Schools and sports clubs keep asking for a practice opponent that moves. I'd like a self-driving training cone on mecanum wheels in our catalogue: the coach draws a drill on a tablet, and the cone closes in, slides sideways and backs off like a defender. We'd sell about 100 a year at around $8,000. Parts and assembly must stay under $4,000, with one-off costs paid back by the first year's 100.

It works in sports halls and on dry, level hard courts. Players must read it as an obstacle, so make it 600 to 800 mm tall. It has to go in a car boot and a store cupboard: no more than 500 mm wide and 550 mm long, and under 16 kg so that one coach can lift it. I want 2.5 m/s forwards and sideways, and 2.5 m/s² off the mark. Our chargers suit packs of 21.6 V nominal; allow a 400 W draw for 0.4 hours. A caretaker should be able to change the pack without taking the body apart.

Players and balls will hit it. That mustn't hurt anyone or wreck the cone, and the coach should have it ready again in ten seconds without tools. It needs to see people ahead of it, and everyone around must see that it's live. There has to be a stop on the machine and another in the coach's hand. Either one, or a lost radio link or lost power, must stop it within 1.5 m from full speed.

**Design reasoning**

**What the drill asks of each wheel**

I budget 12 kg, or 29 N a wheel. Accelerating at 2.5 m/s² takes 12 × 2.5 = 30 N, which is 0.57 N m a wheel at 76 mm radius. The turning masses raise that; I estimate 1 N m at 3 m/s².

A 100 W motor at 3,000 rpm and 24 V gives 0.32 N m. Through 8:1 that would be 2.98 m/s, and below about 20 V, near the end of a charge, the robot would miss 2.5 m/s. The gearboxes are therefore 7:1, for 429 rpm and 3.41 m/s, with 2.2 N m before losses. That lowers the limit to 20 × 7/8 = 17.5 V, a nearly empty pack.

The drivers cap the speed at 2.5 m/s, for the sake of the stopping distance, and hold the current to 1.2 N m lasting and 3 N m peak. Lasting output at the wheels is then 4 × 1.2 N m × 33 rad/s = 158 W, well inside the 400 W draw.

**Getting four drives between the wheels**

Each gearmotor lies across the robot, in line with its wheel. Bracket, gearbox, motor and encoder take 12 + 36 + 52 + 14 = 114 mm inward from a face 132 mm off centre, so opposite encoders stay 36 mm apart. Turned lengthways, two drives would fill 204 mm of the 286 mm wheelbase and each would need bevel gears. The width limit doesn't call for that: the robot is 428 mm over its wheels.

A wheel straight on the gearbox shaft would be simpler, but the slanted rollers push sideways as hard as they drive. At peak that is 3 / 0.076 = 39 N at the rim, or 3 N m of tilt. A 7075 hub therefore runs in two 17 × 30 × 7 bearings in a 6061 housing, and the shaft is left to carry torque through a 3 mm key.

**Rollers that hand over without a gap**

Eleven rollers stand 32.7° apart. A 59 mm tread slanted at 45° covers about 34° of the wheel, so each takes over before the last lets go. Nine rollers would need treads of about 70 mm just to meet, and a wider wheel.

The plates are investment-cast A356. At 800 plates a year, casting the lobes should cost less than cutting them from solid, and only the seats, the centre and the holes are machined. TPU treads are moulded on turned 6061 cores; 4,400 a year should pay for that mould. Turned 7075 sleeves carry two small ball bearings per roller. The plates are bolted to a turned spacer and clocked by dowels.

**Keeping the wheels upright and on the floor**

Drives bolted hard to the tray could lift a wheel on an uneven floor, so the brackets float on rubber pads. Both pad screws of a bracket lie in one line, 72 mm inside the wheel, so a lone bracket would roll over on them. Two rails tie each left and right bracket into one axle.

I estimate that an axle end gives 1 mm under 300 N. After 1.5 mm, at 450 N, the bearing housing's flange stops in the side panel's 55 mm hole. The moment is then 450 × 72 = 32 N m, or 16 N m a rail. On 2.5 × 22 mm of 5052, less the dowel hole, that is just under 100 MPa against a yield of 193. The outer dowel at each rail end sits in a slot, so small differences in pitch don't matter.

**A cone that gives way**

A sprung mast would right itself, but it puts something stiff inside the cone and swings back at the player. Here the cone comes off. It is soft foam, 13 mm thick at the foot, in a sewn cover of coated fabric. Six magnets in its printed collar hold it on a steel ring, whichever way it is turned. Seat and skirt taper alike, so it drops home from 6.7 mm off centre. Once it is off, a switch in the seat must stop the robot, or players trip over the base. That is missed so far. The switch has to feel the cone whichever way it is turned and ride out light touches, and it needs leads of its own into both stop channels, as the lamps take both ways of the ring's plug.

The seat stands on a routed HDPE plate, and four aluminium posts carry that to the tray. The plate clears the lid by 10 mm, so a knock goes down the posts, which touch the 1.2 mm sheet only through rubber grommets. Thirty-two green lamps shine all round through a routed polycarbonate ring.

**A body without big tools**

Tray and lid are laser-cut and folded 5052; steel of the same gauge would weigh nearly three times as much. Nose and tail have facets and bosses that sheet can't give. A mould of perhaps $20,000 would add $200 to each of the first 100 robots, so these, the pods, the lidar's housing and the battery cradle are printed in PA12. The drive brackets are milled, because their bores must line up. Lidar bracket and seat ring are laser-cut steel.

**Seeing and stopping**

A bought lidar in the nose scans the front 180°, about 84 mm above the floor. Its housing bears on a frame in the nose and stands 2.5 mm clear of the scanner in front.

The stop button on the tail and the coach's wireless stop each open two separate channels. A mechanical brake on every wheel would add four units to the cost. Instead, on a stop or lost power, a relay on each driver shorts its motor through resistors. With one of 1.2 ohm in each phase, the 7:1 gearing would leave only (7/8)² = 0.77 of the brake that 8:1 gives. So each phase has two side by side, 0.6 ohm. With a winding of about 0.3 ohm a phase, which is my estimate and to be measured, that makes 0.77 × (0.3 + 1.2)/(0.3 + 0.6) = 1.28 times the brake. In normal braking from 2.5 m/s the drives return up to 0.5 × 16 × 2.5² = 50 J, even at the brief's full 16 kg. A diode keeps that out of the pack, so a clamp sends it into a 2.2 ohm resistor.

**Power and leads**

0.4 hours at 400 W needs 160 Wh. The bought 21.6 V, 9 Ah pack holds 194 Wh and gives 18.5 A at that draw, behind a 30 A fuse. It hangs in a well between the axles, and four hatch screws, two straps and a plug free it from below.

Each driver board sits beside its motor. Power board, controller and computer share a deck on rubber buffers. Leads join the power, driver and controller boards through keyed plugs, and none crosses a turning joint. The motor leads only follow the axles' small float. The charger's plug shuts off both stop channels, so the robot can't drive away on its lead.

**Building and servicing**

1. Drives go on their pads in the tray, then the rails, then hubs with their housings through the side panels.
2. Driver boards, cradle, pack, deck and lidar follow.
3. Nose, tail, rear panel, lid and side pods close the body.
4. Wheels, built on the bench, bolt on from outside; then come plate, light ring and cone, and last the pack's plug and the hatch.

With the ring unplugged and the posts' lower screws and the pods' screws out, lid, plate and ring lift off together.

**Check against the brief**

- Height 689 mm (600 to 800), width 428 mm (up to 500), length 482 mm (up to 550): met as modelled. A tail scanner, 48 mm proud of the skin like the lidar's housing, would end 25 mm behind the wheels. That leaves 36 mm a side and (550 − 482 − 25)/2 = 21.5 mm at each end for the foam asked for below, its holder and a gap to the wheels; whether that is enough is to be tested.
- Mass under 16 kg: the budget is 12 kg, but the pieces may add up to 13.7 kg. To be weighed; the foam and sensors asked for below must stay within the other 2.3 kg.
- 2.5 m/s forwards: met. The gearing would allow 3.41 × 21.6/24 = 3.07 m/s at 21.6 V; the drivers cap it at 2.5 m/s, which holds down to about 17.5 V.
- 2.5 m/s sideways: the drives can do it, but the lidar sees only ahead. Onto floor that it hasn't just scanned, the robot is held to 0.5 m/s. Missed there, and the same holds for backing off. Each side, between its wheels, and the tail must get a scanner too. How much floor each sees past the wheels, its housing and its leads have to be worked out.
- 2.5 m/s²: met on rated torque by my estimate, even at 16 kg: 16 × 2.5 × 0.076/4 = 0.76 N m a wheel, plus 0.26 for the turning masses, against 1.2; grip to be tested.
- 400 W for 0.4 hours at 21.6 V: met on the pack's nominal capacity, with 34 Wh over; to be tested on an aged pack, which must be replaced before it falls to 160/194 = 82%.
- Pack change without taking the body apart: met, through the hatch; the pack is 80 × 150 mm, the opening 85 × 180 mm.
- Stop within 1.5 m: with 8:1 gearing and single resistors, 12 kg would take 1.1 to 1.3 m from 3 m/s by my estimate, and 13.7 kg up to 1.3 × 13.7/12 = 1.5 m, so any delay would miss. Capped at 2.5 m/s and with paired resistors, even 16 kg should take no more than 1.3 × (16/12)/1.28 × 2.5/3 = 1.13 m after the button or lost power; a test at full mass must show whether grip allows it. For the coach's stop and a lost link, the receiver is specified to open within 0.1 s, or 0.25 m, which makes 1.38 m; the relays' drop-out must fit in the 0.12 m left. One that does so on a lost link, without needless stops, has still to be found and tested; until then that part is missed.
- Ten-second reset: no tools needed; to be tested with players.
- Harmless hits: missed. Before any player tries it, foam with a contact strip that trips the stop must cover body, plate and wheels, all but sensors, lamps and rear panel, for missed feet and falls. Its holder and the strip's way into the stop channels have to be worked out; dummy tests must set its thickness and the speed near people. Whether a ball can break the lidar's housing isn't shown and has to be worked out too.
- Seeing people ahead: met for legs that cross the lidar's plane, 84 mm up; a raised foot can be missed, so a sensor that looks higher must be added.
- Visible when live: lamps shine all round; to be tested in sunlight.
- Drills drawn on a tablet: computer and Wi-Fi are in the model; the app, and how the robot keeps its place on court, have to be worked out.
- Cost: not costed. Quotes must show parts and assembly under $4,000 and one-off costs paid back by the first 100. Printing, folding, bought gearmotors and electrical braking serve it.

Weak spots:

- Diagonally, two wheels stand still and top speed falls to 2.5/√2 = 1.8 m/s.
- Only the drivers' cap keeps the robot to 2.5 m/s; the gearing alone would let it run faster, and then it needs more room to stop. A speed check apart from the drivers must open the stop channels.
- If one wheel's spot lies 1 mm low, the pads move about 0.15 mm. That shifts some 27 N of a wheel's 29 N, so a rougher floor may lift a wheel. Courts have to be measured, and the pads made softer to suit.
- The roller screws' heads clear the floor by only 2.3 mm, so mats and cable covers are out.
- At rest the shorted motors only damp; they don't hold on a slope.
- The body isn't watertight, nor built for a player to land on; plate, posts and tray must be worked out for that load.

**An opponent not yet safe to play**

The model that follows has no switch in the seat, no scanners at its sides and tail, no higher sensor, no separate speed check, and no foam with a contact strip. All of these hold up its release, and so does the search for a receiver that is quick enough on a lost link.

design.py (build123d, millimetres) builds the pieces and their assembly, and ends with product, the parts list, where each made piece names the folder of its shop programs. Its other words: bodies: what moves as one, the first standing still; joins: how the copies of a body hold; joints: a tree, each at 0 in the pose drawn; holds_by: the pair that keeps a setting, or hand, or load; flexible: thin and springy; couples: gears, screws, belts and cables; rolls: how it runs on the floor; cables: drawn only; order: each copy with the way it comes from, and how far; show: about six seconds of the product at work; along: threaded on before the wire is fixed; yearly: how many are made in a year; spec: the ratings, loads, sizes and flows of such a product; drives: what moves each axis; tools: tool points with their payload; unit: two parts of one bought reducer or screw; tolerances: datums, sizes and fits that matter, by piece. Part 1 of 4:

FILE: design.py
"""Self-driving training cone on four mecanum wheels. x is forward, y left, z up; the origin lies on the floor midway between the axles."""
import functools
import math

from build123d import *


# Running gear
WHEEL_R = 76
WHEELBASE = 286
TRACK = 360
CORNERS = {"front right": (1, -1), "rear right": (-1, -1), "rear left": (-1, 1), "front left": (1, 1)}

# Rollers, along their own axis from the middle
ROLLERS = 11
ROLLER_SLANT = 45
ROLLER_R = 12
ROLLER_CIRCLE = WHEEL_R - ROLLER_R  # from the axle to a roller's axis
TREAD_HALF, TREAD_END_R = 29.5, 8.85  # the barrel that keeps the wheel's outline round
CORE_D, CORE_HALF = 15, 30.2
CORE_BORE, CORE_WAIST, CORE_WAIST_HALF = 11, 13, 22  # the waist keys the tread
ROLLER_BEARING = (6, 13, 5, 8.2)  # 686: bore, outside, width, over the inner ring
BEARING_GRIP, JOURNAL_GRIP, RING_SLIP = 0.012, 0.006, 0.01  # the ring that turns is pressed (N7, k5), the other slides (g6, H7)
SEAT = 32  # the lobe's face that the sleeve bears on
SLEEVE_BORE, SLEEVE_NOSE, SLEEVE_FLANGE, SLEEVE_FLANGE_T = 4.2, 8, 11, 1.2
SLEEVE_PLAY = 0.15  # before each inner ring; the axle, tightened to 2 N m, shortens each sleeve by 0.08 and never clamps through the balls
AXLE_LENGTH, AXLE_HEAD_SEAT = 75, 37.5  # M4 bolt from the inboard side
AXLE_TAP, AXLE_DRILL, AXLE_HEAD_ROOM = 7.6, 8.7, 8.4  # a tap with a lead of two pitches leaves 6.2 of full thread for the bolt's 5.5

# Wheel plates, along the axle from the wheel's middle
PLATE_FACE, PLATE_BACK = 34, 18
LOBE_START = 8  # degrees from a roller's middle to the valley before its lobe
LOBE_BACK = (60, 62.5, 70, 73, 73.2, 72.5, 66, 61.5)  # radii through one pitch at the back; the lobes stay 2.6 off the floor
LOBE_FACE = (48, 48, 49.5, 54, 57.5, 58, 53.5, 49.5)  # and where the crown meets the flat face
LOBE_SCOOP = (0.55, 0.55, 0.3, 0, 0, 0, 0.35, 0.55)  # share of the crown's fullness that the valley between two ribs has lost at the face
LOBE_CROWN = ((0, 1), (0.9, 1), (0.98, 1), (1, 0))  # Bezier points of the crown: height and fullness, as shares
NOTCH_R, NOTCH_APEX, NOTCH_LEAN = 46, 15.5, 52  # the notch for the roller's end; its free flank leans 1 mm clear of the tread
RECESS_MOUTH, RECESS_D, RECESS_CONE, RECESS_FLOOR = 86, 72, 8, 19
PLATE_WALL = 2
PLATE_RIM_R = 57.5  # hollow back
WEB_BACK, PLATE_BORE, PLATE_SPIGOT, PLATE_SPIGOT_H = 16, 32, 40, 2
SPACER_D, SPACER_FLANGE_T, SPACER_WAIST, SPACER_BORE = 56, 5, 43, 37
BOLT_CIRCLE, BOLTS, BOLT_LENGTH = 48, 8, 50
DOWEL, DOWEL_PROUD, DOWEL_HOLE, DOWEL_ANGLE = (3, 8), 2.5, 3.1, 180 / BOLTS  # clocks each plate on the spacer
FACE_D, FACE_T, FACE_RIM, FACE_RIM_H = 66, 2.5, 2.5, 1.5
FACE_BOSS, FACE_BOSS_H, FACE_WELL, FACE_SPIGOT_H, FACE_PLUG = 38, 6, 23, 5.5, 8
FACE_FOOT, FACE_STEP, FACE_STEP_H = 40, 28, 0.5  # a ring round the boss's foot, as high as the rim, and a fine step round the well

# Drive, along the axle from the bracket's outer face
BRACKET_Y = 132
BRACKET_T, BRACKET_W, FOOT_T, FOOT_L, FOOT_GAP = 12, 56, 10, 38, 22
FOOT_SCREWS = [(x, -24) for x in (-20.5, 20.5)]
# Two rails tie each left and right bracket into one stiff axle, so the wheels stay upright under load; at each end two dowels carry the moment and a screw holds the rail on.
RAIL_T, RAIL_H, RAIL_END, RAIL_DROP, RAIL_CORNER = 2.5, 22, 0.5, 1, 3
RAIL_DOWELS, RAIL_DOWEL_HOLE, RAIL_DOWEL_DEPTH = (-6.5, -33), 3.02, 7
RAIL_SLOT, RAIL_SLOT_BAND = (4, 3.04), (-0.025, 0.025)  # the outer dowel bears on the flanks of a slot along the rail, which leaves the dowels' pitch free
RAIL_SCREW, RAIL_TAP, RAIL_DRILL = -15, 9, 11.5
# Each axle floats at its two ends: at every screw one rubber pad lies above the tray and one below, and the spacer between bracket and washer touches only rubber.
PAD_D, PAD_T, PAD_NECK, PAD_NECK_H = 15, 4.5, 10, 1.2
PAD_SPACER, PAD_WASHER = (5.3, 8, 10), (5.3, 15, 1.2)  # the spacer's length squeezes both pads by a sixth
AXLE_TRAVEL = 1.5
GEAR_PILOT, GEAR_CIRCLE, GEAR_SEAT, GEAR_COUNTERBORE = 25, 35, 4.5, 7.5  # face of a 42 mm planetary gearbox
GEAR_D, GEAR_L, GEAR_RATIO = 42, 36, 7
MOTOR_D, MOTOR_L, ROTOR_D = 57, 52, 28
ENCODER_D, ENCODER_L = 36, 14
OUTLET_AT, OUTLET_D, OUTLET_H = 7, 8, 2  # where the motor's lead leaves it, from the back
SHAFT_D, SHAFT_END, SHAFT_COLLAR = 10, 22.5, 12
SHIM = (10, 16, 0.5)  # DIN 988, picked at assembly so that the end screw leaves the bearings free
KEY_W, KEY_L, KEY_AT, KEY_SHAFT_DEPTH, KEY_HUB_DEPTH = 3, 16, 9, 1.8, 1.4  # DIN 6885
HUB_BEARING = (17, 30, 7, 21.2)  # 6903
HOUSING_D, HOUSING_SPIGOT, HOUSING_FLANGE, HOUSING_FLANGE_T, HOUSING_END, HOUSING_LIP, HOUSING_LIP_T, HOUSING_CIRCLE = 35, 3, 52, 9, 20, 26, 1.5, 44
HUB_SHOULDER = HOUSING_END - HOUSING_LIP_T
HUB_START, HUB_COLLAR, HUB_FLANGE, HUB_FLANGE_T, HUB_SPIGOT_H, HUB_WELL, HUB_ACCESS = -5.5, 21, 58, 8, 4, 16, 8
HUB_FACE = TRACK / 2 - RECESS_FLOOR - BRACKET_Y
HUB_WELL_FLOOR, SHIM_AT = SHAFT_END + 0.5, HUB_START - SHIM[2]
HOUSING_START = 0.3 - HOUSING_SPIGOT  # the flange seats, not the spigot
CLIP_GROOVE, CLIP_SLOT, CLIP_T = 16.2, 1.1, 1  # DIN 471, 17 mm
RING_LENGTH = HUB_SHOULDER + HOUSING_SPIGOT - 2 * HUB_BEARING[2]
END_FLOAT, INNER_SPACER_BORE = 0.1, 17.1  # the outer rings' spacer is that much shorter than the inner rings', so no thrust is locked in
FELT_D, FELT_T = 64, 6
SLIP = 0.03  # comes off a spigot that centres

# Body
SIDE, END, FRONT, FRONT_HALF = 139, 196, 215, 90
TOP, CREASE, SHOULDER, SKIRT, HEM = 161, 128, 28, 48, 44
WALL, SEAM, LIP = 3, 0.7, 6
EDGE_BLEND, RIM_BLEND = 1.2, 0.7  # between the facets of nose and tail; on the pods' flanges and the shroud's rims
NOSE_JOINT = END - SHOULDER
TAIL_JOINT = -158
SLOPE = math.degrees(math.atan2(TOP - CREASE, SHOULDER))
BELLY, TRAY_T = 38, 2.5
FLOOR = BELLY + TRAY_T
PAD_SQUEEZED = (PAD_SPACER[2] - TRAY_T) / 2
SIDE_HOLE = HOUSING_FLANGE + 2 * AXLE_TRAVEL
HOOD_BOSS, HOOD_BOSS_TOP = 10, 56
NOSE_FEET = [(x, s * y) for x, y in ((202, 43), (191, 117)) for s in (-1, 1)]
TAIL_FEET = [(-183, y) for y in (-117, -43, 43, 117)]
LEDGES, LEDGE = (-105, 105), (4, 10, 4)  # on nose and tail, for the shell to rest on
SHELL_T, SHELL_FLANGE, SHELL_PLAY = 1.2, 15, 0.3  # the pods' screws spring the side panels in by the play
FRONT_SCREW_Y, FRONT_SCREW_Z, NOSE_BOSS_X = 70, 58, 206
GASKET_W, GASKET_T, GASKET_END = 6, 5, 127  # dust strips under nose and tail; the body is not watertight
BADGE_D, BADGE_H, BADGE_BACK, BADGE_BACK_T, BADGE_SCREWS = 29, 2.5, (40, 32), 3, (32, 18)
PANEL_SIZE, PANEL_T, PANEL_OPENING, PANEL_SCREWS = (170, 34), 2, (146, 25), (158, 18)
PANEL_HOLES = {"charge": (-50, 16.2), "stop": (0, 16.2), "switch": (50, 12.2)}
GUARD_Y, GUARD_T, GUARD_REACH, GUARD_ROOT, GUARD_ROUND = 22, 4, 23, 104, 4  # two cheeks below the stop button fend off a ball; they end 4 under the pressed head
SIDE_GROMMET, LID_GROMMET, GROMMET_Z = (12, 8), (16, 12), 126  # hole and bore; the lid's fit the posts and pass a plug

# Side pods, from the side panel outward
POD_HALF, POD_DEPTH, POD_BEVEL, POD_WALL = 56, 56, 18, 2.5
POD_TOP, POD_UPPER, POD_LOWER, POD_BOTTOM = 147, 128, 57, 42
TAB_X, TAB_Z, TAB_R = 66, 152.5, 5
HOOK_W, HOOK_Z, HOOK_DROP, HOOK_T = 20, 57, 4, 3

# Lidar
LIDAR_X, SHROUD_D, SHROUD_WALL = 230, 66, 2.5
SHROUD_TOP, WINDOW_TOP, WINDOW_SILL, SHROUD_GROOVES, PILLAR = 105.5, 98.5, 71, (68, 65.5), 4
SHROUD_BACK, SHROUD_THROAT, SHROUD_SEAT_T, SHROUD_CHEEK = 200, 46, 4, 5  # its back bears on a frame in the nose, so a bump presses it home
SHROUD_SCREWS = [(s * 27.5, z) for s in (-1, 1) for z in (62, 94)]
LIDAR_SETBACK = 2  # room for the shroud to give before it meets the scanner
LIDAR_D, LIDAR_BASE_H, LIDAR_H, LIDAR_CIRCLE = 60, 26, 59, 36
MOUNT_T, MOUNT_BACK, MOUNT_FRONT, MOUNT_HALF, MOUNT_R, EAR_W, EAR_TOP = 2, 176, 195, 78, 26, 16, 66
MOUNT_SCREWS = [(185, y) for y in (-60, -20, 20, 60)]
LIDAR_Z = FLOOR + MOUNT_T
LIDAR_FOOT_D, LIDAR_FOOT_Z = 62, 34

# Plate, light ring and cone, about the cone's axis
CONE_X = 16  # ahead of the middle of the wheelbase, as the nose is longer than the tail
TOP_SIDE, TOP_CORNER, TOP_Z, TOP_T, TOP_EDGE = 328, 22, 171, 12, 2
TOP_RIB, TOP_RIM, POCKET_DEPTH, POCKET_R = 12, 9, 9, 14
POST_SQUARE, POST_D, POST_SPIGOT, POST_TAP, POST_DRILL = 176, 12, 2, 13, 17
RING_Z = TOP_Z + TOP_T
RING_R, RING_H, RING_WALL = 143, 6, 2
TROUGH_IN, TROUGH_FLOOR = 128.5, 2.5
CONE_SEAT_IN, CONE_SEAT_OUT, CONE_SEAT_H = 86, 106, 15
FUNNEL, FUNNEL_H = 6, 10  # seat and skirt taper alike, and catch the cone 7 off centre
RING_SCREW_R, MAGNET_CIRCLE, MAGNET, MAGNET_COUNT = 113, 99, (12, 3), 6
SEAT_RING_W, SEAT_RING_T = 11, 1  # steel all round, so that the magnets hold however the cone is turned
FEED_ANGLE, FEED_HOLE_R, FEED_SOCKET_R, FEED_WAY = 315, 30, 72, 6  # the light ring's lead and its plug
DIFFUSER_IN, DIFFUSER_H, DIFFUSER_ROUND, DIFFUSER_WALL, DIFFUSER_FLANGE = 127, 9, 5, 1.5, 107
LEDS, LED_CIRCLE, ARCS, ARC_W, ARC_GAP, ARC_PADS, ARC_LINK = 32, 134.8, 4, 11, 1, 4.2, 42.5
COLLAR_Z = RING_Z + CONE_SEAT_H
COLLAR_R, COLLAR_H, COLLAR_FLOOR, COLLAR_SPIGOT = 118, 6, 4, 16
CONE_Z = COLLAR_Z + COLLAR_FLOOR
CONE_R, CONE_TIP_R, CONE_H, CONE_ROUND = 111, 28, 487, 11
CONE_SLOPE = math.atan2(CONE_R - CONE_TIP_R, CONE_H)
GORES, SKIN_T, BAND_W, BAND_TOP = 4, 1, 12, 474
CAP_SEAM = 477  # the rounded tip is a piece of its own, sewn on where the rounding starts
FOAM_BORE, FOAM_BORE_TOP = 97, (18, 462)

# Battery, deck and boards
BATTERY = (80, 150, 52)
BATTERY_Z, BATTERY_PAD_T = FLOOR + 1, 3
STRAP_Y, STRAP_W, STRAP_T = (-36, 36), 20, 1.5
PULL_W, PULL_T, PULL_UP, PULL_TAB = 20, 1, 40, 36  # webbing under the pack's middle, with a free tab to lift it by
WELL, WELL_Y, WELL_R = (85, 180), -14, 3  # the pack goes in from below; the spare length is for its plug
CRADLE_WALL, CRADLE_ROOF, CRADLE_STOP = 2, 3, 11
ROOF_Z = BATTERY_Z + BATTERY[2] + BATTERY_PAD_T - 1  # the straps squeeze the pad by a third
BATTERY_SOCKET_Y, SOCKET_COLLAR_H = -92, 14
HATCH, HATCH_T, HATCH_PITCH = (98, 212), 1.5, (56, 198)
TOWERS, TOWER_D, TOWER_TOP = [(sx * 54, sy * 87) for sx, sy in CORNERS.values()], 12, 90
TOWER_WEB_ROOT = (40, 72)  # where each tower's web runs into the well
BUFFER_D, BUFFER_H, BUFFER_PLATE = 15, 15, 1.5
DECK_Z, DECK_T, DECK, DECK_EAR = TOWER_TOP + BUFFER_H, 2, (200, 146), 8
DECK_WASHER = (4, 8, 0.5)  # DIN 988; keeps the screw's tip off the floor of the buffer's thread
DECK_WINDOWS = [(-50, -32, 56, 44), (-50, 32, 56, 44), (42, 40, 40, 30), (52, -38, 44, 34)]
PCB_T, PCB_CORNER, PCB_INSET, PCB_HOLE, DECK_STANDOFF, DRIVER_STANDOFF = 1.6, 3, 4.5, 3.2, 8, 6
POWER_SIZE, POWER_AT = (96, 140), (-50, 0)
CONTROLLER_SIZE, CONTROLLER_AT = (84, 64), (52, -38)
DRIVER_SIZE, DRIVER_AT = (58, 78), (80, 40.5)
COMPUTER_SIZE, COMPUTER_AT, COMPUTER_HOLES = (85, 56), (52, 40), [(x, y) for x in (-39, 19) for y in (-24.5, 24.5)]  # 58 x 49 pattern
GAP_PAD, GAP_PAD_AT = (12, 42, 4), (9, -7)
RESISTOR_AT, RESISTOR_BODY, RESISTOR_FEET, RESISTOR_FOOT_T = (0, 112), (50, 16, 16), [(-20, -10.7), (20, 10.7)], 2  # 50 W aluminium-housed size
THERMAL_SWITCH = (15, 7, 4)
RECEIVER, RECEIVER_Z, RECEIVER_SCREWS = (56, 36, 18), 88, (-34, 34)
ANTENNA, ANTENNA_Z = (70, 20, 0.8), 100
CLIPS, CLIP_Y, CLIP_HIGH, CLIP_SLOT_SIZE = (-60, 5), -123, 4.5, (7.6, 3.6)  # hold the two long bus leads on the tray
HEADER_AT, HEADER, HEADER_PINS, HEADER_PLUG_H = (-10, -24.5), (51, 5, 2.5), (49, 3.2, 6), 14  # 2 x 20, 2.54 mm
HEADER_COLUMNS, HEADER_PITCH = 20, 2.54
HEADER_PLUS, HEADER_MINUS, HEADER_SERIAL = 4, 6, (7, 8, 9, 10)  # the usual 40-pin header: 5 V; ground; halt, send, ground and receive
USB_AT, USB_SHELL, USB_DEEP, USB_GRIP = (44.5, 18, 11.25), (12.5, 5), 9, (16, 8, 24)  # USB-A

# Keyed connectors: ways, pitch, length, width, height of the socket, height with the plug
CONNECTORS = {"XT60": (2, 7.2, 15.6, 8.2, 16, 24), "XT30": (2, 5, 10.2, 5.2, 10, 16), "MSTB3": (3, 5.08, 17.2, 8.6, 12, 22), "MiniFit4": (4, 4.2, 9.6, 9.6, 12.8, 20),
              "VH2": (2, 3.96, 7.9, 8.5, 11, 16.5), "VH3": (3, 3.96, 11.8, 8.5, 11, 16.5),
              "XH2": (2, 2.5, 7.4, 5.8, 7, 9.8), "XH4": (4, 2.5, 12.4, 5.8, 7, 9.8), "XH5": (5, 2.5, 14.9, 5.8, 7, 9.8), "XH6": (6, 2.5, 17.4, 5.8, 7, 9.8),
              "XH8": (8, 2.5, 22.4, 5.8, 7, 9.8), "XH12": (12, 2.5, 32.4, 5.8, 7, 9.8)}
PIN_HOLES = {"XT60": 4.5, "XT30": 1.8, "VH2": 1.7, "VH3": 1.7}  # plated, for the heavy pins
FUSE_AT, FUSE_PEG = (-14, -61), 2.4
POWER_SOCKETS = {  # kind, x, y and turn on the board; charger, resistor, computer and drives each have a family of their own
    "battery": ("XT60", 10, -62, 180), "switch": ("XT60", -40, -53, 270), "charge": ("MSTB3", -40, 46, 90), "resistor": ("MiniFit4", 20, 62, 180), "computer": ("VH2", 40, 36, 270),
    "front right": ("XT30", 36, -53, 270), "rear right": ("XT30", -34, -19, 270), "rear left": ("XT30", -30, 56, 270), "front left": ("XT30", 36, 19, 270),
    "stop": ("XH4", -41, 13.5, 90), "receiver": ("XH6", 29, -65, 0), "controller": ("XH12", 39, -28, 90)}
CONTROLLER_SOCKETS = {
    "supply": ("XH12", -33, 2, 90), "computer": ("XH4", 22, 26, 0), "ring": ("XH2", 0, 26, 0),
    **{corner: ("XH5", 16.5 * (k - 1.5), -26, 0) for k, corner in enumerate(("rear right", "rear left", "front right", "front left"))}}
DRIVER_SOCKETS = {"supply": ("XT30", 24, -23, 270), "motor": ("VH3", 23.5, -7, 270), "sensors": ("XH8", -24.5, 2, 90), "bus": ("XH5", -24.5, -20, 90)}
SWITCH_BAT = 14  # short, so that it too ends under the stop button's pressed head
SWITCH_PIVOT, SWITCH_TILT, SWITCH_DEEP, STOP_DEEP, CHARGE_DEEP = 7.8, 13, 28, 34, 12  # to the ends of the terminals
STOP_TABS, CHARGE_PINS = (8.8, 13.3), (7.6, 3, 90)  # the pins' circle, count and first angle: inhibit, minus, plus
BEND = 3.6  # a cable's bends, in diameters

# Holes for standard parts
CLEAR = {3: 3.4, 4: 4.5, 5: 5.5}
COARSE = {1.6: 2, 3: 4, 4: 5}  # where a printed or folded piece sets the pattern
PRINT_GAP = 0.5  # between a printed face and its neighbour
CLINCH = {3: (4.2, 6.3, 1.5), 4: (5.4, 7.9, 2)}  # hole, body, height
STANDOFF_D = 4.2
INSERT_L = {3: 5, 4: 8}

LOW, HIGH = (Align.CENTER, Align.CENTER, Align.MIN), (Align.CENTER, Align.CENTER, Align.MAX)
FLIP = Rot(180, 0, 0)


def polar(r, degrees):
    return r * math.cos(math.radians(degrees)), r * math.sin(math.radians(degrees))


def circle_of(diameter, count, start=0):
    return [polar(diameter / 2, start + 360 * k / count) for k in range(count)]


def corners_of(width, height):
    return [(sx * width / 2, sy * height / 2) for sx, sy in CORNERS.values()]


def board_holes(size):
    return corners_of(size[0] - 2 * PCB_INSET, size[1] - 2 * PCB_INSET)


def chamfered(points):
    """An outline in which a corner (r, z, c) is broken by c."""
    out = []
    for k, p in enumerate(points):
        if not any(p[2:]):
            out.append(p[:2])
            continue
        for q in (points[k - 1], points[(k + 1) % len(points)]):
            share = p[2] / math.dist(p[:2], q[:2])
            out.append((p[0] + (q[0] - p[0]) * share, p[1] + (q[1] - p[1]) * share))
    return out


def half_section(*points):
    """The sketch of a round piece, as radius and height."""
    with BuildSketch(Plane.XZ) as section:
        Polygon(*chamfered(points), align=None)
    return section.sketch


def tapped_shape(d, core, thread, depth):
    """A tapped hole that goes down from z = 0 and ends in a 118 degree point."""
    with BuildPart() as hole:
        revolve(half_section((0, 0), (d / 2, 0), (d / 2, -thread), (core / 2, -thread), (core / 2, -depth), (0, -depth - 0.3 * core)), Axis.Z)
    return hole.part


# Frames
def corner_frame(sx, sy):
    """On the axle at the bracket's outer face: z outward, y up."""
    return Location(Plane((sx * WHEELBASE / 2, sy * BRACKET_Y, WHEEL_R), (-sy, 0, 0), (0, sy, 0)))


def roller_frame(hand, k):
    """In a wheel: the middle of roller k, z along it toward the outer plate. hand 1 is a right-hand helix."""
    return Rot(0, 0, 360 * k / ROLLERS) * Pos(ROLLER_CIRCLE, 0, 0) * Rot(-hand * ROLLER_SLANT, 0, 0)


def facet_frame(way, x):
    """The middle of the sloping face at the nose (1) or tail (-1): z outward, y up the slope."""
    nx, nz = polar(1, 90 - SLOPE)
    return Location(Plane((way * (x - SHOULDER / 2), 0, (TOP + CREASE) / 2), (0, way, 0), (way * nx, 0, nz)))


def facing(x, y, z, way):
    """A place whose z points that way."""
    return Location(Plane((x, y, z), z_dir=way))


HANDS = [sx * sy for sx, sy in CORNERS.values()]  # the top rollers form an X
DRIVES = [corner_frame(*c) for c in CORNERS.values()]
WHEELS = [d * Pos(0, 0, TRACK / 2 - BRACKET_Y) * Rot(0, 0, -hand * 180 / BOLTS) for d, hand in zip(DRIVES, HANDS)]
ROLLER_PLACES = [w * roller_frame(hand, k) for w, hand in zip(WHEELS, HANDS) for k in range(ROLLERS)]
ROLLER_ENDS = [r * turn for r in ROLLER_PLACES for turn in (Rot(), FLIP)]
SIDES = [Location(Plane((0, s * SIDE, 0), (-s, 0, 0), (0, s, 0))) for s in (-1, 1)]  # z outward, y up
BADGE_FRAME, PANEL_FRAME = facet_frame(1, FRONT), facet_frame(-1, END)
PANEL_PLACES = {name: PANEL_FRAME * Pos(x, 0, 0) for name, (x, _) in PANEL_HOLES.items()}
POSTS = [(CONE_X + x, y) for x, y in corners_of(POST_SQUARE, POST_SQUARE)]
DRIVERS = [Pos(sx * DRIVER_AT[0], sy * DRIVER_AT[1], BELLY + DRIVER_STANDOFF) * Rot(0, 0, 90 - 90 * sx) for sx, sy in CORNERS.values()]
POWER, CONTROLLER, COMPUTER = (Pos(*at, DECK_Z + DECK_STANDOFF) for at in (POWER_AT, CONTROLLER_AT, COMPUTER_AT))
DRIVER_POINTS = [d * Pos(x, y) for d in DRIVERS for x, y in board_holes(DRIVER_SIZE)]
POWER_HOLES = board_holes(POWER_SIZE) + [(s * (POWER_SIZE[0] / 2 - PCB_INSET), 0) for s in (-1, 1)]
DECK_POINTS = [POWER * Pos(x, y) for x, y in POWER_HOLES] + [CONTROLLER * Pos(x, y) for x, y in board_holes(CONTROLLER_SIZE)]
COMPUTER_POINTS = [COMPUTER * Pos(x, y) for x, y in COMPUTER_HOLES]
HATCH_POINTS = [(x, WELL_Y + y) for x, y in corners_of(*HATCH_PITCH)]
RESISTOR_POINTS = [(RESISTOR_AT[0] + x, RESISTOR_AT[1] + y) for x, y in RESISTOR_FEET]
BRACKET_POINTS = [tuple((d * Pos(x, 0, z)).position)[:2] for d in DRIVES for x, z in FOOT_SCREWS]
LIDAR_POINTS = [(LIDAR_X - LIDAR_SETBACK + x, y) for x, y in circle_of(LIDAR_CIRCLE, 3)]
RING_SCREWS = circle_of(2 * RING_SCREW_R, 4)
MAGNETS = circle_of(2 * MAGNET_CIRCLE, MAGNET_COUNT)
FEED_HOLE = polar(FEED_HOLE_R, FEED_ANGLE)
LID_HOLES = [*POSTS, (CONE_X + FEED_HOLE[0], FEED_HOLE[1])]
ARC_PLACES = [Pos(CONE_X, 0, RING_Z + TROUGH_FLOOR) * Rot(0, 0, 360 * (k + 0.5) / ARCS) for k in range(ARCS)]
LED_ANGLES = [360 / LEDS * (k - (LEDS // ARCS - 1) / 2) for k in range(LEDS // ARCS)]
LED_PLACES = [Rot(0, 0, a) * Pos(LED_CIRCLE, 0, 0) * Rot(0, 0, 90) for a in LED_ANGLES]  # on one arc, legs along it
LED_PITCH = 2.54


# Wheels
def lobed_blank(hand, inset=0):
    """The wheel plate's skin, or what lies that far under it: a flat face that crowns down into one rib for each roller, with a scooped valley between."""
    crown, stations, pitch = Edge.make_bezier(*LOBE_CROWN), len(LOBE_BACK), 360 / ROLLERS
    with BuildPart() as blank:
        for height, fullness, _ in (crown.position_at(k / 10) for k in range(11)):
            radii = [face + (back - face) * fullness * (1 - scoop * height) - inset for back, face, scoop in zip(LOBE_BACK, LOBE_FACE, LOBE_SCOOP)]
            with BuildSketch(Plane.XY.offset(PLATE_BACK + (PLATE_FACE - PLATE_BACK) * height - inset / 2)):
                with BuildLine():
                    for start in (LOBE_START + pitch * k for k in range(ROLLERS)):
                        points = [Vector(polar(radii[k % stations], hand * (start + pitch * k / stations))) for k in range(stations + 1)]
                        ways = [Vector(polar(radii[0] * math.radians(pitch / stations), hand * (a + 90))) for a in (start, start + pitch)]
                        add(Edge.make_spline(points, ways, parameters=list(range(stations + 1)), scale=False))
                make_face()
        loft()
    return blank.part


NOTCH_TIP = SEAT / math.sin(math.radians(ROLLER_SLANT)) - NOTCH_APEX


def roller_notch(hand, stock=0):
    """Room for a roller's end: a V, one of whose flanks is the seat."""
    low, lean, tip = PLATE_BACK - 1, math.tan(math.radians(NOTCH_LEAN)), NOTCH_TIP - stock
    apex = NOTCH_APEX - stock * lean
    with BuildPart() as notch:
        with BuildSketch(Plane.YZ.offset(NOTCH_R)):
            Polygon((hand * (apex - (tip - low) * lean), low), (hand * (apex + tip - low), low), (hand * apex, tip), align=None)
        extrude(amount=WHEEL_R + 2 - NOTCH_R)
    return notch.part


def plate_hollow(hand):
    """The plate's hollow back; it keeps a wall under the valleys."""
    inner, under = RECESS_D / 2 + PLATE_WALL, PLATE_FACE - PLATE_WALL
    with BuildPart() as hollow:
        revolve(half_section((inner, PLATE_BACK - 1), (inner, under - RECESS_CONE + 1.5), (RECESS_MOUTH / 2 + 1, under), (PLATE_RIM_R - 6, under), (PLATE_RIM_R - 1, under - 4), (PLATE_RIM_R, PLATE_BACK - 1)), Axis.Z)
        add(lobed_blank(hand, PLATE_WALL + 0.4), mode=Mode.INTERSECT)
    return hollow.part


def plate_recess(stock=0):
    return half_section((0, RECESS_FLOOR + stock), (RECESS_D / 2, RECESS_FLOOR + stock, stock), (RECESS_D / 2, PLATE_FACE - RECESS_CONE), (RECESS_MOUTH / 2, PLATE_FACE), (RECESS_MOUTH / 2, PLATE_FACE + 1), (0, PLATE_FACE + 1))


def plate_web(stock=0):
    """What stands behind the plate's back: the face for the spacer and the spigot that centres it."""
    spigot, outer = (PLATE_SPIGOT - SLIP) / 2 + stock, RECESS_D / 2 + PLATE_WALL
    end = WEB_BACK - PLATE_SPIGOT_H - stock
    return half_section((0, end), (spigot, end, 0.4), (spigot, WEB_BACK - stock), (outer, WEB_BACK - stock, 1), (outer, PLATE_BACK), (0, PLATE_BACK))


@functools.cache
def wheel_plate(hand):
    with BuildPart() as plate:
        add(lobed_blank(hand))
        add(plate_hollow(hand), mode=Mode.SUBTRACT)
        with PolarLocations(0, ROLLERS):
            add(roller_notch(hand), mode=Mode.SUBTRACT)
        revolve(plate_web(), Axis.Z)
        revolve(plate_recess(), Axis.Z, mode=Mode.SUBTRACT)
        Cylinder(PLATE_BORE / 2, PLATE_FACE, align=LOW, mode=Mode.SUBTRACT)
        with Locations(*circle_of(BOLT_CIRCLE, BOLTS)):
            Cylinder(CLEAR[4] / 2, PLATE_FACE, align=LOW, mode=Mode.SUBTRACT)
    return plate.part


def outer_plate(hand):
    with BuildPart() as plate:
        add(wheel_plate(hand))
        with Locations(*[roller_frame(hand, k) * Pos(0, 0, SEAT - 1) * FLIP for k in range(ROLLERS)]):
            add(tapped_shape(4, 3.3, AXLE_TAP + 1, AXLE_DRILL + 1), mode=Mode.SUBTRACT)  # blind M4 for the axle
        with Locations(polar(BOLT_CIRCLE / 2, DOWEL_ANGLE)):
            Cylinder(DOWEL_HOLE / 2, PLATE_FACE, align=LOW, mode=Mode.SUBTRACT)
    return plate.part


def head_facet(hand):
    """Room on an inner plate's lobe for the head of the axle; its slanted face is the seat."""
    along, up = polar(AXLE_HEAD_SEAT, ROLLER_SLANT)
    shift, low, high = polar(AXLE_HEAD_ROOM / 2, ROLLER_SLANT)[0], PLATE_BACK, PLATE_FACE + 1
    clear = along + up - low + AXLE_HEAD_ROOM / 2  # runs out of the lobe, so that no fin is left
    with BuildPart() as facet:
        with BuildSketch(Plane.YZ.offset(ROLLER_CIRCLE - AXLE_HEAD_ROOM / 2)):
            Polygon(*[(hand * y, z) for y, z in ((along - shift, up + shift), (along + up - low, low), (clear, low), (clear, high), (along - shift, high))], align=None)
        extrude(amount=ROLLER_R, dir=(1, 0, 0))
    return facet.part


def inner_plate(hand):
    with BuildPart() as plate:
        add(wheel_plate(hand))
        with PolarLocations(0, ROLLERS):
            add(head_facet(hand), mode=Mode.SUBTRACT)
        with Locations(*[roller_frame(hand, k) * Pos(0, 0, SEAT - 1) for k in range(ROLLERS)]):
            Cylinder(SLEEVE_BORE / 2, AXLE_HEAD_SEAT - SEAT + 2, align=LOW, mode=Mode.SUBTRACT)
        with Locations(polar(BOLT_CIRCLE / 2, -DOWEL_ANGLE)):
            Cylinder(DOWEL_HOLE / 2, PLATE_FACE, align=LOW, mode=Mode.SUBTRACT)
    return plate.part


def make_outer_plate_left():
    return outer_plate(-1)


def make_outer_plate_right():
    return outer_plate(1)


def make_inner_plate_left():
    return inner_plate(-1)


def make_inner_plate_right():
    return inner_plate(1)


CORE_SKIN = [(CORE_WAIST / 2, CORE_WAIST_HALF), (CORE_D / 2, CORE_WAIST_HALF + 2)]


def make_roller_tread():
    end = [*CORE_SKIN, (CORE_D / 2, TREAD_HALF), (TREAD_END_R, TREAD_HALF)]
    with BuildPart() as tread:
        with BuildSketch(Plane.XZ):
            with BuildLine():
                ThreePointArc((TREAD_END_R, -TREAD_HALF), (ROLLER_R, 0), (TREAD_END_R, TREAD_HALF))
                Polyline(*end[::-1], *[(r, -z) for r, z in end])
            make_face()
        revolve(axis=Axis.Z)
    return tread.part


def make_roller_core():
    seat, floor = (ROLLER_BEARING[1] - BEARING_GRIP) / 2, CORE_HALF - ROLLER_BEARING[2]
    end = [*CORE_SKIN, (CORE_D / 2, CORE_HALF), (seat, CORE_HALF, 0.3), (seat, floor), (CORE_BORE / 2, floor)]
    with BuildPart() as core:
        revolve(half_section(*end, *[(r, -z, *c) for r, z, *c in end[::-1]]), Axis.Z)
    return core.part


def make_roller_sleeve():
    shank, shoulder, flange = (ROLLER_BEARING[0] - RING_SLIP) / 2, CORE_HALF + SLEEVE_PLAY, SEAT - SLEEVE_FLANGE_T
    with BuildPart() as sleeve:
        revolve(half_section((SLEEVE_BORE / 2, 0), (shank, 0, 0.3), (shank, shoulder), (SLEEVE_NOSE / 2, shoulder), (SLEEVE_NOSE / 2, flange), (SLEEVE_FLANGE / 2, flange, 0.3),
                             (SLEEVE_FLANGE / 2, SEAT, 0.4), (SLEEVE_BORE / 2, SEAT)), Axis.Z)
    return sleeve.part


def make_wheel_spacer():
    flange, floor = WEB_BACK - SPACER_FLANGE_T, WEB_BACK - PLATE_SPIGOT_H - 0.5
    end = [(SPACER_WAIST / 2, flange), (SPACER_D / 2, flange), (SPACER_D / 2, WEB_BACK, 0.5), (PLATE_SPIGOT / 2, WEB_BACK, 0.5), (PLATE_SPIGOT / 2, floor), (SPACER_BORE / 2, floor)]
    with BuildPart() as spacer:
        revolve(half_section(*end, *[(r, -z, *c) for r, z, *c in end[::-1]]), Axis.Z)
        with Locations(*circle_of(BOLT_CIRCLE, BOLTS)):
            Hole(CLEAR[4] / 2)
        with Locations(polar(BOLT_CIRCLE / 2, DOWEL_ANGLE)):
            Hole(DOWEL[0] / 2)
    return spacer.part


def make_hub_face():
    spigot, rim, rim_top, step = (PLATE_BORE - SLIP) / 2, FACE_D / 2 - FACE_RIM, FACE_T + FACE_RIM_H, FACE_BOSS_H - FACE_STEP_H
    with BuildPart() as face:
        revolve(half_section((FACE_PLUG / 2, -FACE_SPIGOT_H), (spigot, -FACE_SPIGOT_H, 0.5), (spigot, 0), (FACE_D / 2, 0), (FACE_D / 2, rim_top, 0.5),
                             (rim + 0.5, rim_top), (rim - 1, FACE_T), (FACE_FOOT / 2, FACE_T), (FACE_FOOT / 2, rim_top), (FACE_BOSS / 2, rim_top), (FACE_BOSS / 2, FACE_BOSS_H, 1),
                             (FACE_STEP / 2, FACE_BOSS_H), (FACE_STEP / 2, step), (FACE_WELL / 2, step, 1), (FACE_WELL / 2, FACE_T), (FACE_PLUG / 2, FACE_T)), Axis.Z)
        with Locations(*circle_of(BOLT_CIRCLE, BOLTS)):
            Hole(CLEAR[4] / 2)
    return face.part


# Drives
def make_drive_hub():
    journal, spigot, back = (HUB_BEARING[0] + JOURNAL_GRIP) / 2, (PLATE_BORE - SLIP) / 2, HUB_FACE - HUB_FLANGE_T
    groove, end = -HOUSING_SPIGOT - CLIP_SLOT, HUB_FACE + HUB_SPIGOT_H
    with BuildPart() as hub:
        revolve(half_section((SHAFT_D / 2, HUB_START, 0.3), (journal, HUB_START, 0.5), (journal, groove), (CLIP_GROOVE / 2, groove), (CLIP_GROOVE / 2, -HOUSING_SPIGOT),
                             (journal, -HOUSING_SPIGOT), (journal, HUB_SHOULDER), (HUB_COLLAR / 2, HUB_SHOULDER), (HUB_COLLAR / 2, back), (HUB_FLANGE / 2, back, 0.5),
                             (HUB_FLANGE / 2, HUB_FACE, 0.5), (spigot, HUB_FACE), (spigot, end, 0.5), (HUB_WELL / 2, end, 0.5), (HUB_WELL / 2, HUB_WELL_FLOOR),
                             (SHAFT_D / 2, HUB_WELL_FLOOR)), Axis.Z)
        with BuildSketch(Plane.XY.offset(HUB_START)):
            Rectangle(SHAFT_D / 2 + KEY_HUB_DEPTH, KEY_W, align=(Align.MIN, Align.CENTER))  # keyway to DIN 6885
        extrude(amount=HUB_WELL_FLOOR - HUB_START, mode=Mode.SUBTRACT)
        with Locations(*circle_of(BOLT_CIRCLE, BOLTS, 180 / BOLTS)):
            Hole(4 / 2)
        with Locations(*circle_of(HOUSING_CIRCLE, 4, 45)):
            Hole(HUB_ACCESS / 2)  # the housing's screws go in through these
    return hub.part


def make_bearing_housing():
    spigot, body, seat = (HOUSING_D - SLIP) / 2, HOUSING_D / 2, (HUB_BEARING[1] + RING_SLIP) / 2
    with BuildPart() as housing:
        revolve(half_section((seat, HOUSING_START, 0.5), (spigot, HOUSING_START, 0.5), (spigot, 0), (HOUSING_FLANGE / 2, 0, 0.5), (HOUSING_FLANGE / 2, HOUSING_FLANGE_T, 0.5),
                             (body, HOUSING_FLANGE_T), (body, HOUSING_END, 0.5), (HOUSING_LIP / 2, HOUSING_END), (HOUSING_LIP / 2, HUB_SHOULDER), (seat, HUB_SHOULDER)), Axis.Z)
        with Locations(*circle_of(HOUSING_CIRCLE, 4, 45)):
            Hole(CLEAR[4] / 2)
    return housing.part


def make_bearing_spacer():
    with BuildPart() as ring:
        Cylinder(HUB_BEARING[1] / 2 - 0.05, RING_LENGTH - END_FLOAT, align=LOW)
        Hole(HOUSING_LIP / 2)
    return ring.part


def make_inner_spacer():
    """The second bearing's inner ring is pressed home against it."""
    with BuildPart() as ring:
        Cylinder(HUB_COLLAR / 2, RING_LENGTH, align=LOW)
        Hole(INNER_SPACER_BORE / 2)
    return ring.part


BRACKET_SOLE = FLOOR + PAD_SQUEEZED - WHEEL_R


def foot_sides(z):
    """On both sides of a bracket's foot, z outward."""
    return [facing(s * BRACKET_W / 2, BRACKET_SOLE + FOOT_T / 2, z, (s, 0, 0)) for s in (-1, 1)]


def bracket_outline():
    """The upright: round over the axle, with flat sides for the rails."""
    with BuildSketch() as outline:
        with BuildLine():
            crown = CenterArc((0, 0), BRACKET_W / 2, 0, 180)
            Polyline(crown @ 1, (-BRACKET_W / 2, BRACKET_SOLE), (BRACKET_W / 2, BRACKET_SOLE), crown @ 0)
        make_face()
    return outline.sketch


def make_drive_bracket():
    with BuildPart() as bracket:
        with Locations((0, BRACKET_SOLE, 0)):
            Box(BRACKET_W, FOOT_T, FOOT_L, align=(Align.CENTER, Align.MIN, Align.MAX))
            Box(FOOT_GAP, FOOT_T, FOOT_L, align=(Align.CENTER, Align.MIN, Align.MAX), mode=Mode.SUBTRACT)
        extrude(bracket_outline(), amount=BRACKET_T, dir=(0, 0, -1))
        revolve(half_section((0, 0), (HOUSING_D / 2 + 0.5, 0), (HOUSING_D / 2, -0.5), (HOUSING_D / 2, -HOUSING_SPIGOT), (GEAR_PILOT / 2, -HOUSING_SPIGOT),
                             (GEAR_PILOT / 2, 0.5 - BRACKET_T), (GEAR_PILOT / 2 + 0.5, -BRACKET_T), (0, -BRACKET_T)), Axis.Z, mode=Mode.SUBTRACT)
        with Locations(*circle_of(GEAR_CIRCLE, 4)):
            CounterBoreHole(CLEAR[4] / 2, GEAR_COUNTERBORE / 2, BRACKET_T - GEAR_SEAT, BRACKET_T)
        with Locations(*circle_of(HOUSING_CIRCLE, 4, 45)):
            Hole(4 / 2, BRACKET_T)
        with Locations(*[facing(x, BRACKET_SOLE, z, (0, -1, 0)) for x, z in FOOT_SCREWS]):
            Hole(5 / 2, FOOT_T)
        with Locations(*foot_sides(RAIL_SCREW)):
            add(tapped_shape(4, 3.3, RAIL_TAP, RAIL_DRILL), mode=Mode.SUBTRACT)
        with Locations(*[side for z in RAIL_DOWELS for side in foot_sides(z)]):
            add(tapped_shape(DOWEL[0], DOWEL[0] - 0.2, RAIL_DOWEL_DEPTH - 0.5, RAIL_DOWEL_DEPTH), mode=Mode.SUBTRACT)
    return bracket.part


RAIL_SLOT_POINTS, RAIL_DOWEL_POINTS, RAIL_SCREW_POINTS = ([(s * (BRACKET_Y + z), 0) for s in (-1, 1)] for z in (*RAIL_DOWELS, RAIL_SCREW))


def make_axle_rail():
    """x across the robot, y up from its row of holes."""
    with BuildPart() as rail:
        with BuildSketch():
            with Locations((0, -FOOT_T / 2 - RAIL_DROP)):
                RectangleRounded(2 * (BRACKET_Y - RAIL_END), RAIL_H, RAIL_CORNER, align=(Align.CENTER, Align.MIN))
            for d, points in ((RAIL_DOWEL_HOLE, RAIL_DOWEL_POINTS), (CLEAR[4], RAIL_SCREW_POINTS)):
                with Locations(*points):
                    Circle(d / 2, mode=Mode.SUBTRACT)
            with Locations(*RAIL_SLOT_POINTS):
                SlotOverall(*RAIL_SLOT, mode=Mode.SUBTRACT)
        extrude(amount=RAIL_T)
    return rail.part


def make_felt_ring():
    with BuildPart() as felt:
        Cylinder(FELT_D / 2, FELT_T, align=LOW)
        Hole(HOUSING_FLANGE / 2)
    return felt.part


# Body
def plan_outline(inset, run=0):
    """The body from above, inset from its skin; run draws nose and tail in, as the shoulders do."""
    cheek = math.atan2(FRONT - END, SIDE - FRONT_HALF)
    corner = END - run - inset / math.cos(cheek) + inset * math.tan(cheek)
    half = [(run + inset - END, SIDE - inset), (corner, SIDE - inset), (FRONT - run - inset, FRONT_HALF - inset * math.tan(cheek / 2))]
    return [(x, -y) for x, y in half] + half[::-1]


def side_outline(inset, bottom):
    """The body from the side, inset from its skin."""
    crease, top = inset * math.tan(math.radians(90 - SLOPE) / 2), inset * math.tan(math.radians(SLOPE) / 2)
    half = [(END - inset, bottom), (END - inset, CREASE - crease), (NOSE_JOINT - top, TOP - inset)]
    return half + [(-x, z) for x, z in half[::-1]]


def faceted(inset, levels):
    with BuildPart() as solid:
        for z, more, run in levels:
            with BuildSketch(Plane.XY.offset(z)):
                Polygon(*plan_outline(inset + more, run), align=None)
        loft(ruled=True)
    return solid.part


@functools.cache
def hood():
    """The body's skin, open below, with a rebate for each side panel; nose and tail are cut from it."""
    _, (_, crease), (top, _) = side_outline(WALL, 0)[:3]
    with BuildPart() as skin:
        add(faceted(0, [(HEM, 1, 0), (SKIRT, 0, 0), (CREASE, 0, 0), (TOP, 0, SHOULDER)]))
        fillet(skin.edges().filter_by_position(Axis.Z, HEM + 1, TOP + 1), EDGE_BLEND)
        with BuildPart(mode=Mode.SUBTRACT):
            add(faceted(WALL, [(BELLY, 0, 0), (crease, 0, 0), (TOP - WALL, 0, END - WALL - top)]))
            Box(3 * END, 2 * (SIDE - TRAY_T - WALL), 3 * TOP, mode=Mode.INTERSECT)
        with BuildSketch(Plane.XY.offset(HEM)):  # land that presses the gasket
            Polygon(*plan_outline(WALL - 0.5), align=None)
            Polygon(*plan_outline(1 + GASKET_W), align=None, mode=Mode.SUBTRACT)
            Rectangle(3 * END, 2 * GASKET_END, mode=Mode.INTERSECT)
        extrude(amount=WALL)
        with BuildSketch(Plane.XZ):
            Polygon(*side_outline(WALL + LIP, BELLY), align=None)
        extrude(amount=SIDE + 1, both=True, mode=Mode.SUBTRACT)
        with BuildSketch(*[Plane(side).offset(-TRAY_T - SEAM) for side in SIDES]):
            Polygon(*side_outline(WALL, BELLY), align=None)
        extrude(amount=2 * TRAY_T, mode=Mode.SUBTRACT)
    return skin.part


def insert_hole(d):
    """The hole for a heat-set insert whose face lies on z = 0."""
    with BuildPart() as hole:
        Cylinder((d + 1) / 2, INSERT_L[d] + 2, align=HIGH)
    return hole.part

def hood_foot(reach):
    """A boss that stands on the tray, tied to the wall that lies reach away along x."""
    with BuildPart() as foot:
        Cylinder(HOOD_BOSS / 2, HOOD_BOSS_TOP - FLOOR, align=LOW)
        with Locations((reach / 2, 0, SKIRT - FLOOR)):
            Box(abs(reach), HOOD_BOSS - 4, HOOD_BOSS_TOP - SKIRT, align=LOW)
        with Locations(FLIP):
            add(insert_hole(4), mode=Mode.SUBTRACT)
    return foot.part


TAB_PLACES = [side * Pos(x, TAB_Z, 0) for side in SIDES for x in (-TAB_X, TAB_X)]
PANEL_POINTS = [PANEL_FRAME * Pos(x, y, 0) for x, y in corners_of(*PANEL_SCREWS)]
SHROUD_PLACES = [facing(SHROUD_BACK, y, z, (-1, 0, 0)) for y, z in SHROUD_SCREWS]
BADGE_POINTS = [BADGE_FRAME * Pos(x, y, 0) for x, y in corners_of(*BADGE_SCREWS)]
SHELL_MIDDLE, SHELL_FLAT = (NOSE_JOINT + TAIL_JOINT) / 2, (NOSE_JOINT - TAIL_JOINT - 2 * SEAM - 4 * SHELL_T, 2 * (SIDE - TRAY_T - SHELL_PLAY) - 4 * SHELL_T)
SHELL_EDGES = [  # where each flange starts, y outward; its length; and its holes as place along it, height and diameter
    *[(Pos(SHELL_MIDDLE, s * SHELL_FLAT[1] / 2) * Rot(0, 0, 90 - 90 * s), SHELL_FLAT[0], [(s * (x - SHELL_MIDDLE), TAB_Z, CLINCH[3][0]) for x in (-TAB_X, TAB_X)]) for s in (-1, 1)],
    *[(Pos(SHELL_MIDDLE + s * SHELL_FLAT[0] / 2, 0) * Rot(0, 0, -90 * s), SHELL_FLAT[1], []) for s in (-1, 1)]]


def shell_top():
    with BuildSketch() as top:
        with Locations((SHELL_MIDDLE, 0)):
            Rectangle(*SHELL_FLAT)
        with Locations(*LID_HOLES):
            Circle(LID_GROMMET[0] / 2, mode=Mode.SUBTRACT)
    return top.sketch


def shell_flange(length, holes):
    with BuildPart() as flange:
        with BuildSketch(Plane.YZ):
            with Locations((0, TOP - 2 * SHELL_T)):
                Circle(2 * SHELL_T)
                Circle(SHELL_T, mode=Mode.SUBTRACT)
                Rectangle(2 * SHELL_T, 2 * SHELL_T, align=Align.MIN, mode=Mode.INTERSECT)
            with Locations((SHELL_T, TOP - SHELL_FLANGE)):
                Rectangle(SHELL_T, SHELL_FLANGE - 2 * SHELL_T, align=Align.MIN)
        extrude(amount=length / 2, both=True)
        for x, z, d in holes:
            with Locations(facing(x, 2 * SHELL_T, z, (0, 1, 0))):
                Hole(d / 2, SHELL_T)
    return flange.part


def make_shell():
    """The lid: it is folded down all round, lies on the ledges of nose and tail, and is held by the pods' screws."""
    with BuildPart() as shell:
        extrude(Pos(0, 0, TOP) * shell_top(), amount=SHELL_T, dir=(0, 0, -1))
        for place, length, holes in SHELL_EDGES:
            add(place * shell_flange(length, holes))
    return shell.part


def ledge():
    """Hangs from the roof behind x = 0 and reaches out under the shell's flange."""
    reach, width, thickness = LEDGE
    with BuildPart() as lug:
        with Locations((0, 0, TOP - SHELL_FLANGE - thickness)):
            Box(2 * reach, width, SHELL_FLANGE + thickness - WALL + 1, align=(Align.MAX, Align.CENTER, Align.MIN))
            Box(reach, width, thickness, align=(Align.MIN, Align.CENTER, Align.MIN))
    return lug.part


def guard_cheek():
    """As x and height: it rises from the tail's back wall and passes under the rear panel, square to it."""
    root, tip = ((PANEL_FRAME * Pos(0, -PANEL_SIZE[1] / 2 - 3 * PRINT_GAP, z)).position for z in (-1, GUARD_REACH))
    with BuildSketch() as cheek:
        Polygon((root.X, root.Z), (tip.X, tip.Z), (tip.X, CREASE), (1 - END, GUARD_ROOT), (1 - END, CREASE - 1), align=None)
        fillet(cheek.vertices().group_by(Axis.X)[0], GUARD_ROUND)
    return cheek.sketch


def make_tail():
    with BuildPart() as tail:
        add(hood())
        split(bisect_by=Plane.YZ.offset(TAIL_JOINT), keep=Keep.BOTTOM)
        with Locations(*[(TAIL_JOINT, y) for y in LEDGES]):
            add(ledge())
        for x, y in TAIL_FEET:
            with Locations((x, y, FLOOR)):
                add(hood_foot(1 - END - x))
        for s in (-1, 1):
            extrude(Plane.XZ.offset(s * GUARD_Y) * guard_cheek(), amount=GUARD_T / 2, both=True)
        with Locations(PANEL_FRAME * Pos(0, 0, -1)):
            Box(PANEL_SIZE[0] + 6, PANEL_SIZE[1] + 2, PANEL_T + 1.5, align=HIGH)  # frame behind the rear panel
        with Locations(*[p * Pos(0, 0, -1) for p in PANEL_POINTS]):
            Cylinder(4.5, 10, align=HIGH)
        with BuildSketch(Plane(PANEL_FRAME)):
            RectangleRounded(PANEL_SIZE[0] + 2 * PRINT_GAP, PANEL_SIZE[1] + 2 * PRINT_GAP, 3 + PRINT_GAP)
        extrude(amount=-PANEL_T, mode=Mode.SUBTRACT)
        with BuildSketch(Plane(PANEL_FRAME)):
            RectangleRounded(*PANEL_OPENING, 2)
        extrude(amount=-7, mode=Mode.SUBTRACT)
        with Locations(*[p * Pos(0, 0, -PANEL_T) for p in PANEL_POINTS]):
            add(insert_hole(3), mode=Mode.SUBTRACT)
    return tail.part


def make_nose():
    with BuildPart() as nose:
        add(hood())
        split(bisect_by=Plane.YZ.offset(NOSE_JOINT), keep=Keep.TOP)
        with Locations(*[Location((NOSE_JOINT, y), 180) for y in LEDGES]):
            add(ledge())
        for x, y in NOSE_FEET:
            skin = FRONT - (FRONT - END) * max(abs(y) - FRONT_HALF, 0) / (SIDE - FRONT_HALF)
            with Locations((x, y, FLOOR)):
                add(hood_foot(skin - 1.6 - x))
        with Locations(*[facing(NOSE_BOSS_X, s * FRONT_SCREW_Y, FRONT_SCREW_Z, (-1, 0, 0)) for s in (-1, 1)]):
            Cylinder(4.5, FRONT - 1 - NOSE_BOSS_X, align=HIGH)
        back, width, height, ahead = SHROUD_BACK - SHROUD_SEAT_T, SHROUD_D + 2 * PRINT_GAP, SHROUD_TOP + PRINT_GAP - HEM, (Align.MIN, Align.CENTER, Align.MIN)
        with Locations((back, 0, HEM)):  # frame that backs the lidar's shroud, between the two middle feet
            Box(FRONT - 1.5 - back, width + 2 * SHROUD_CHEEK, height + WALL, align=ahead)
            Box(SHROUD_D, SHROUD_THROAT, height, align=ahead, mode=Mode.SUBTRACT)
        with Locations((SHROUD_BACK, 0, BELLY)):
            Box(SHROUD_D, width, height + HEM - BELLY, align=ahead, mode=Mode.SUBTRACT)
        with Locations(*[p * Pos(0, 0, SHROUD_SEAT_T) for p in SHROUD_PLACES]):
            Hole(COARSE[3] / 2, SHROUD_SEAT_T)
        with Locations(*[facing(FRONT, s * FRONT_SCREW_Y, FRONT_SCREW_Z, (1, 0, 0)) for s in (-1, 1)]):
            CounterBoreHole(COARSE[3] / 2, 3.3, 2, FRONT - NOSE_BOSS_X)
        with Locations(BADGE_FRAME):
            Hole(BADGE_D / 2 + 0.3, WALL + 1)
        with Locations(*BADGE_POINTS):
            CounterBoreHole(COARSE[1.6] / 2, 1.7, 1.6, WALL + 1)
    return nose.part


def make_badge():
    with BuildPart() as badge:
        with BuildSketch():
            RectangleRounded(*BADGE_BACK, 4)
            with Locations(*corners_of(*BADGE_SCREWS)):
                Circle(1.6 / 2, mode=Mode.SUBTRACT)
        extrude(amount=-BADGE_BACK_T)
        Cylinder(BADGE_D / 2, BADGE_H, align=LOW)
    return badge.part


def make_rear_panel():
    with BuildPart() as panel:
        with BuildSketch():
            RectangleRounded(*PANEL_SIZE, 3)
            for x, d in PANEL_HOLES.values():
                with Locations((x, 0)):
                    Circle(d / 2, mode=Mode.SUBTRACT)
            with Locations(*corners_of(*PANEL_SCREWS)):
                Circle(COARSE[3] / 2, mode=Mode.SUBTRACT)
        extrude(amount=-PANEL_T)
    return panel.part


TRAY_END, TRAY_FLAT = END - WALL - SEAM, SIDE - 2 * TRAY_T


def tray_floor():
    tail, _, front = plan_outline(1)[:3]
    cheek = front[0] - (FRONT - END) * (GASKET_END + front[1]) / (SIDE - FRONT_HALF)
    half = [(tail[0], GASKET_END), (-TRAY_END, TRAY_FLAT - 4), (-TRAY_END, TRAY_FLAT), (TRAY_END, TRAY_FLAT), (TRAY_END, TRAY_FLAT - 4), (cheek, GASKET_END), (front[0], -front[1])]
    holes = [(PAD_NECK, BRACKET_POINTS), (CLEAR[5], POSTS), (COARSE[4], NOSE_FEET + TAIL_FEET + TOWERS), (CLEAR[4], MOUNT_SCREWS), (CLINCH[4][0], HATCH_POINTS),
             (STANDOFF_D, [tuple(p.position)[:2] for p in DRIVER_POINTS]), (CLINCH[3][0], RESISTOR_POINTS)]
    with BuildSketch() as floor:
        Polygon(*[(x, -y) for x, y in half], *half[::-1], align=None)
        with Locations((LIDAR_X, 0)):
            Circle(LIDAR_FOOT_D / 2 + 0.5, mode=Mode.SUBTRACT)
        with Locations((0, WELL_Y)):
            RectangleRounded(*WELL, WELL_R, mode=Mode.SUBTRACT)
        for d, points in holes:
            with Locations(*points):
                Circle(d / 2, mode=Mode.SUBTRACT)
    return floor.sketch


def side_panel():
    """As x and height above the floor."""
    with BuildSketch() as panel:
        Polygon(*side_outline(WALL + SEAM, FLOOR + TRAY_T), align=None)
        with Locations((-WHEELBASE / 2, WHEEL_R), (WHEELBASE / 2, WHEEL_R)):
            Circle(SIDE_HOLE / 2, mode=Mode.SUBTRACT)
        with Locations((-TAB_X, TAB_Z), (TAB_X, TAB_Z)):
            Circle(COARSE[3] / 2, mode=Mode.SUBTRACT)
        with Locations(*[(x, RECEIVER_Z) for x in RECEIVER_SCREWS]):
            Circle(CLINCH[3][0] / 2, mode=Mode.SUBTRACT)
        with Locations((0, GROMMET_Z)):
            Circle(SIDE_GROMMET[0] / 2, mode=Mode.SUBTRACT)
        with Locations((0, HOOK_Z)):
            RectangleRounded(HOOK_W + 3, HOOK_T + HOOK_DROP + 1, 1.2, align=(Align.CENTER, Align.MIN), mode=Mode.SUBTRACT)
    return panel.sketch


def make_tray():
    """Floor and both side panels, folded from one sheet."""
    with BuildPart() as tray:
        extrude(Pos(0, 0, BELLY) * tray_floor(), amount=TRAY_T, dir=(0, 0, 1))
        for side, s in zip(SIDES, (-1, 1)):
            extrude(side * side_panel(), amount=TRAY_T, dir=(0, -s, 0))
            with BuildSketch(Plane.YZ):
                with Locations((s * TRAY_FLAT, FLOOR + TRAY_T)):
                    Circle(2 * TRAY_T)
                    Circle(TRAY_T, mode=Mode.SUBTRACT)
                    Rectangle(2 * TRAY_T, 2 * TRAY_T, align=(Align.MIN if s > 0 else Align.MAX, Align.MAX), mode=Mode.INTERSECT)
            extrude(amount=TRAY_END, both=True)
    return tray.part


def make_tail_gasket():
    with BuildPart() as gasket:
        Box(GASKET_W, 2 * GASKET_END, GASKET_T, align=LOW)
    return gasket.part


def make_nose_gasket():
    edges = []
    for inset in (1, 1 + GASKET_W):
        x, y = plan_outline(inset)[3]
        edges.append([(x, SHROUD_D / 2 + 1), (x, y), (x - (FRONT - END) * (GASKET_END - y) / (SIDE - FRONT_HALF), GASKET_END)])
    with BuildPart() as gasket:
        with BuildSketch():
            Polygon(*edges[0], *edges[1][::-1], align=None)
        extrude(amount=GASKET_T / 2, both=True)
    return gasket.part
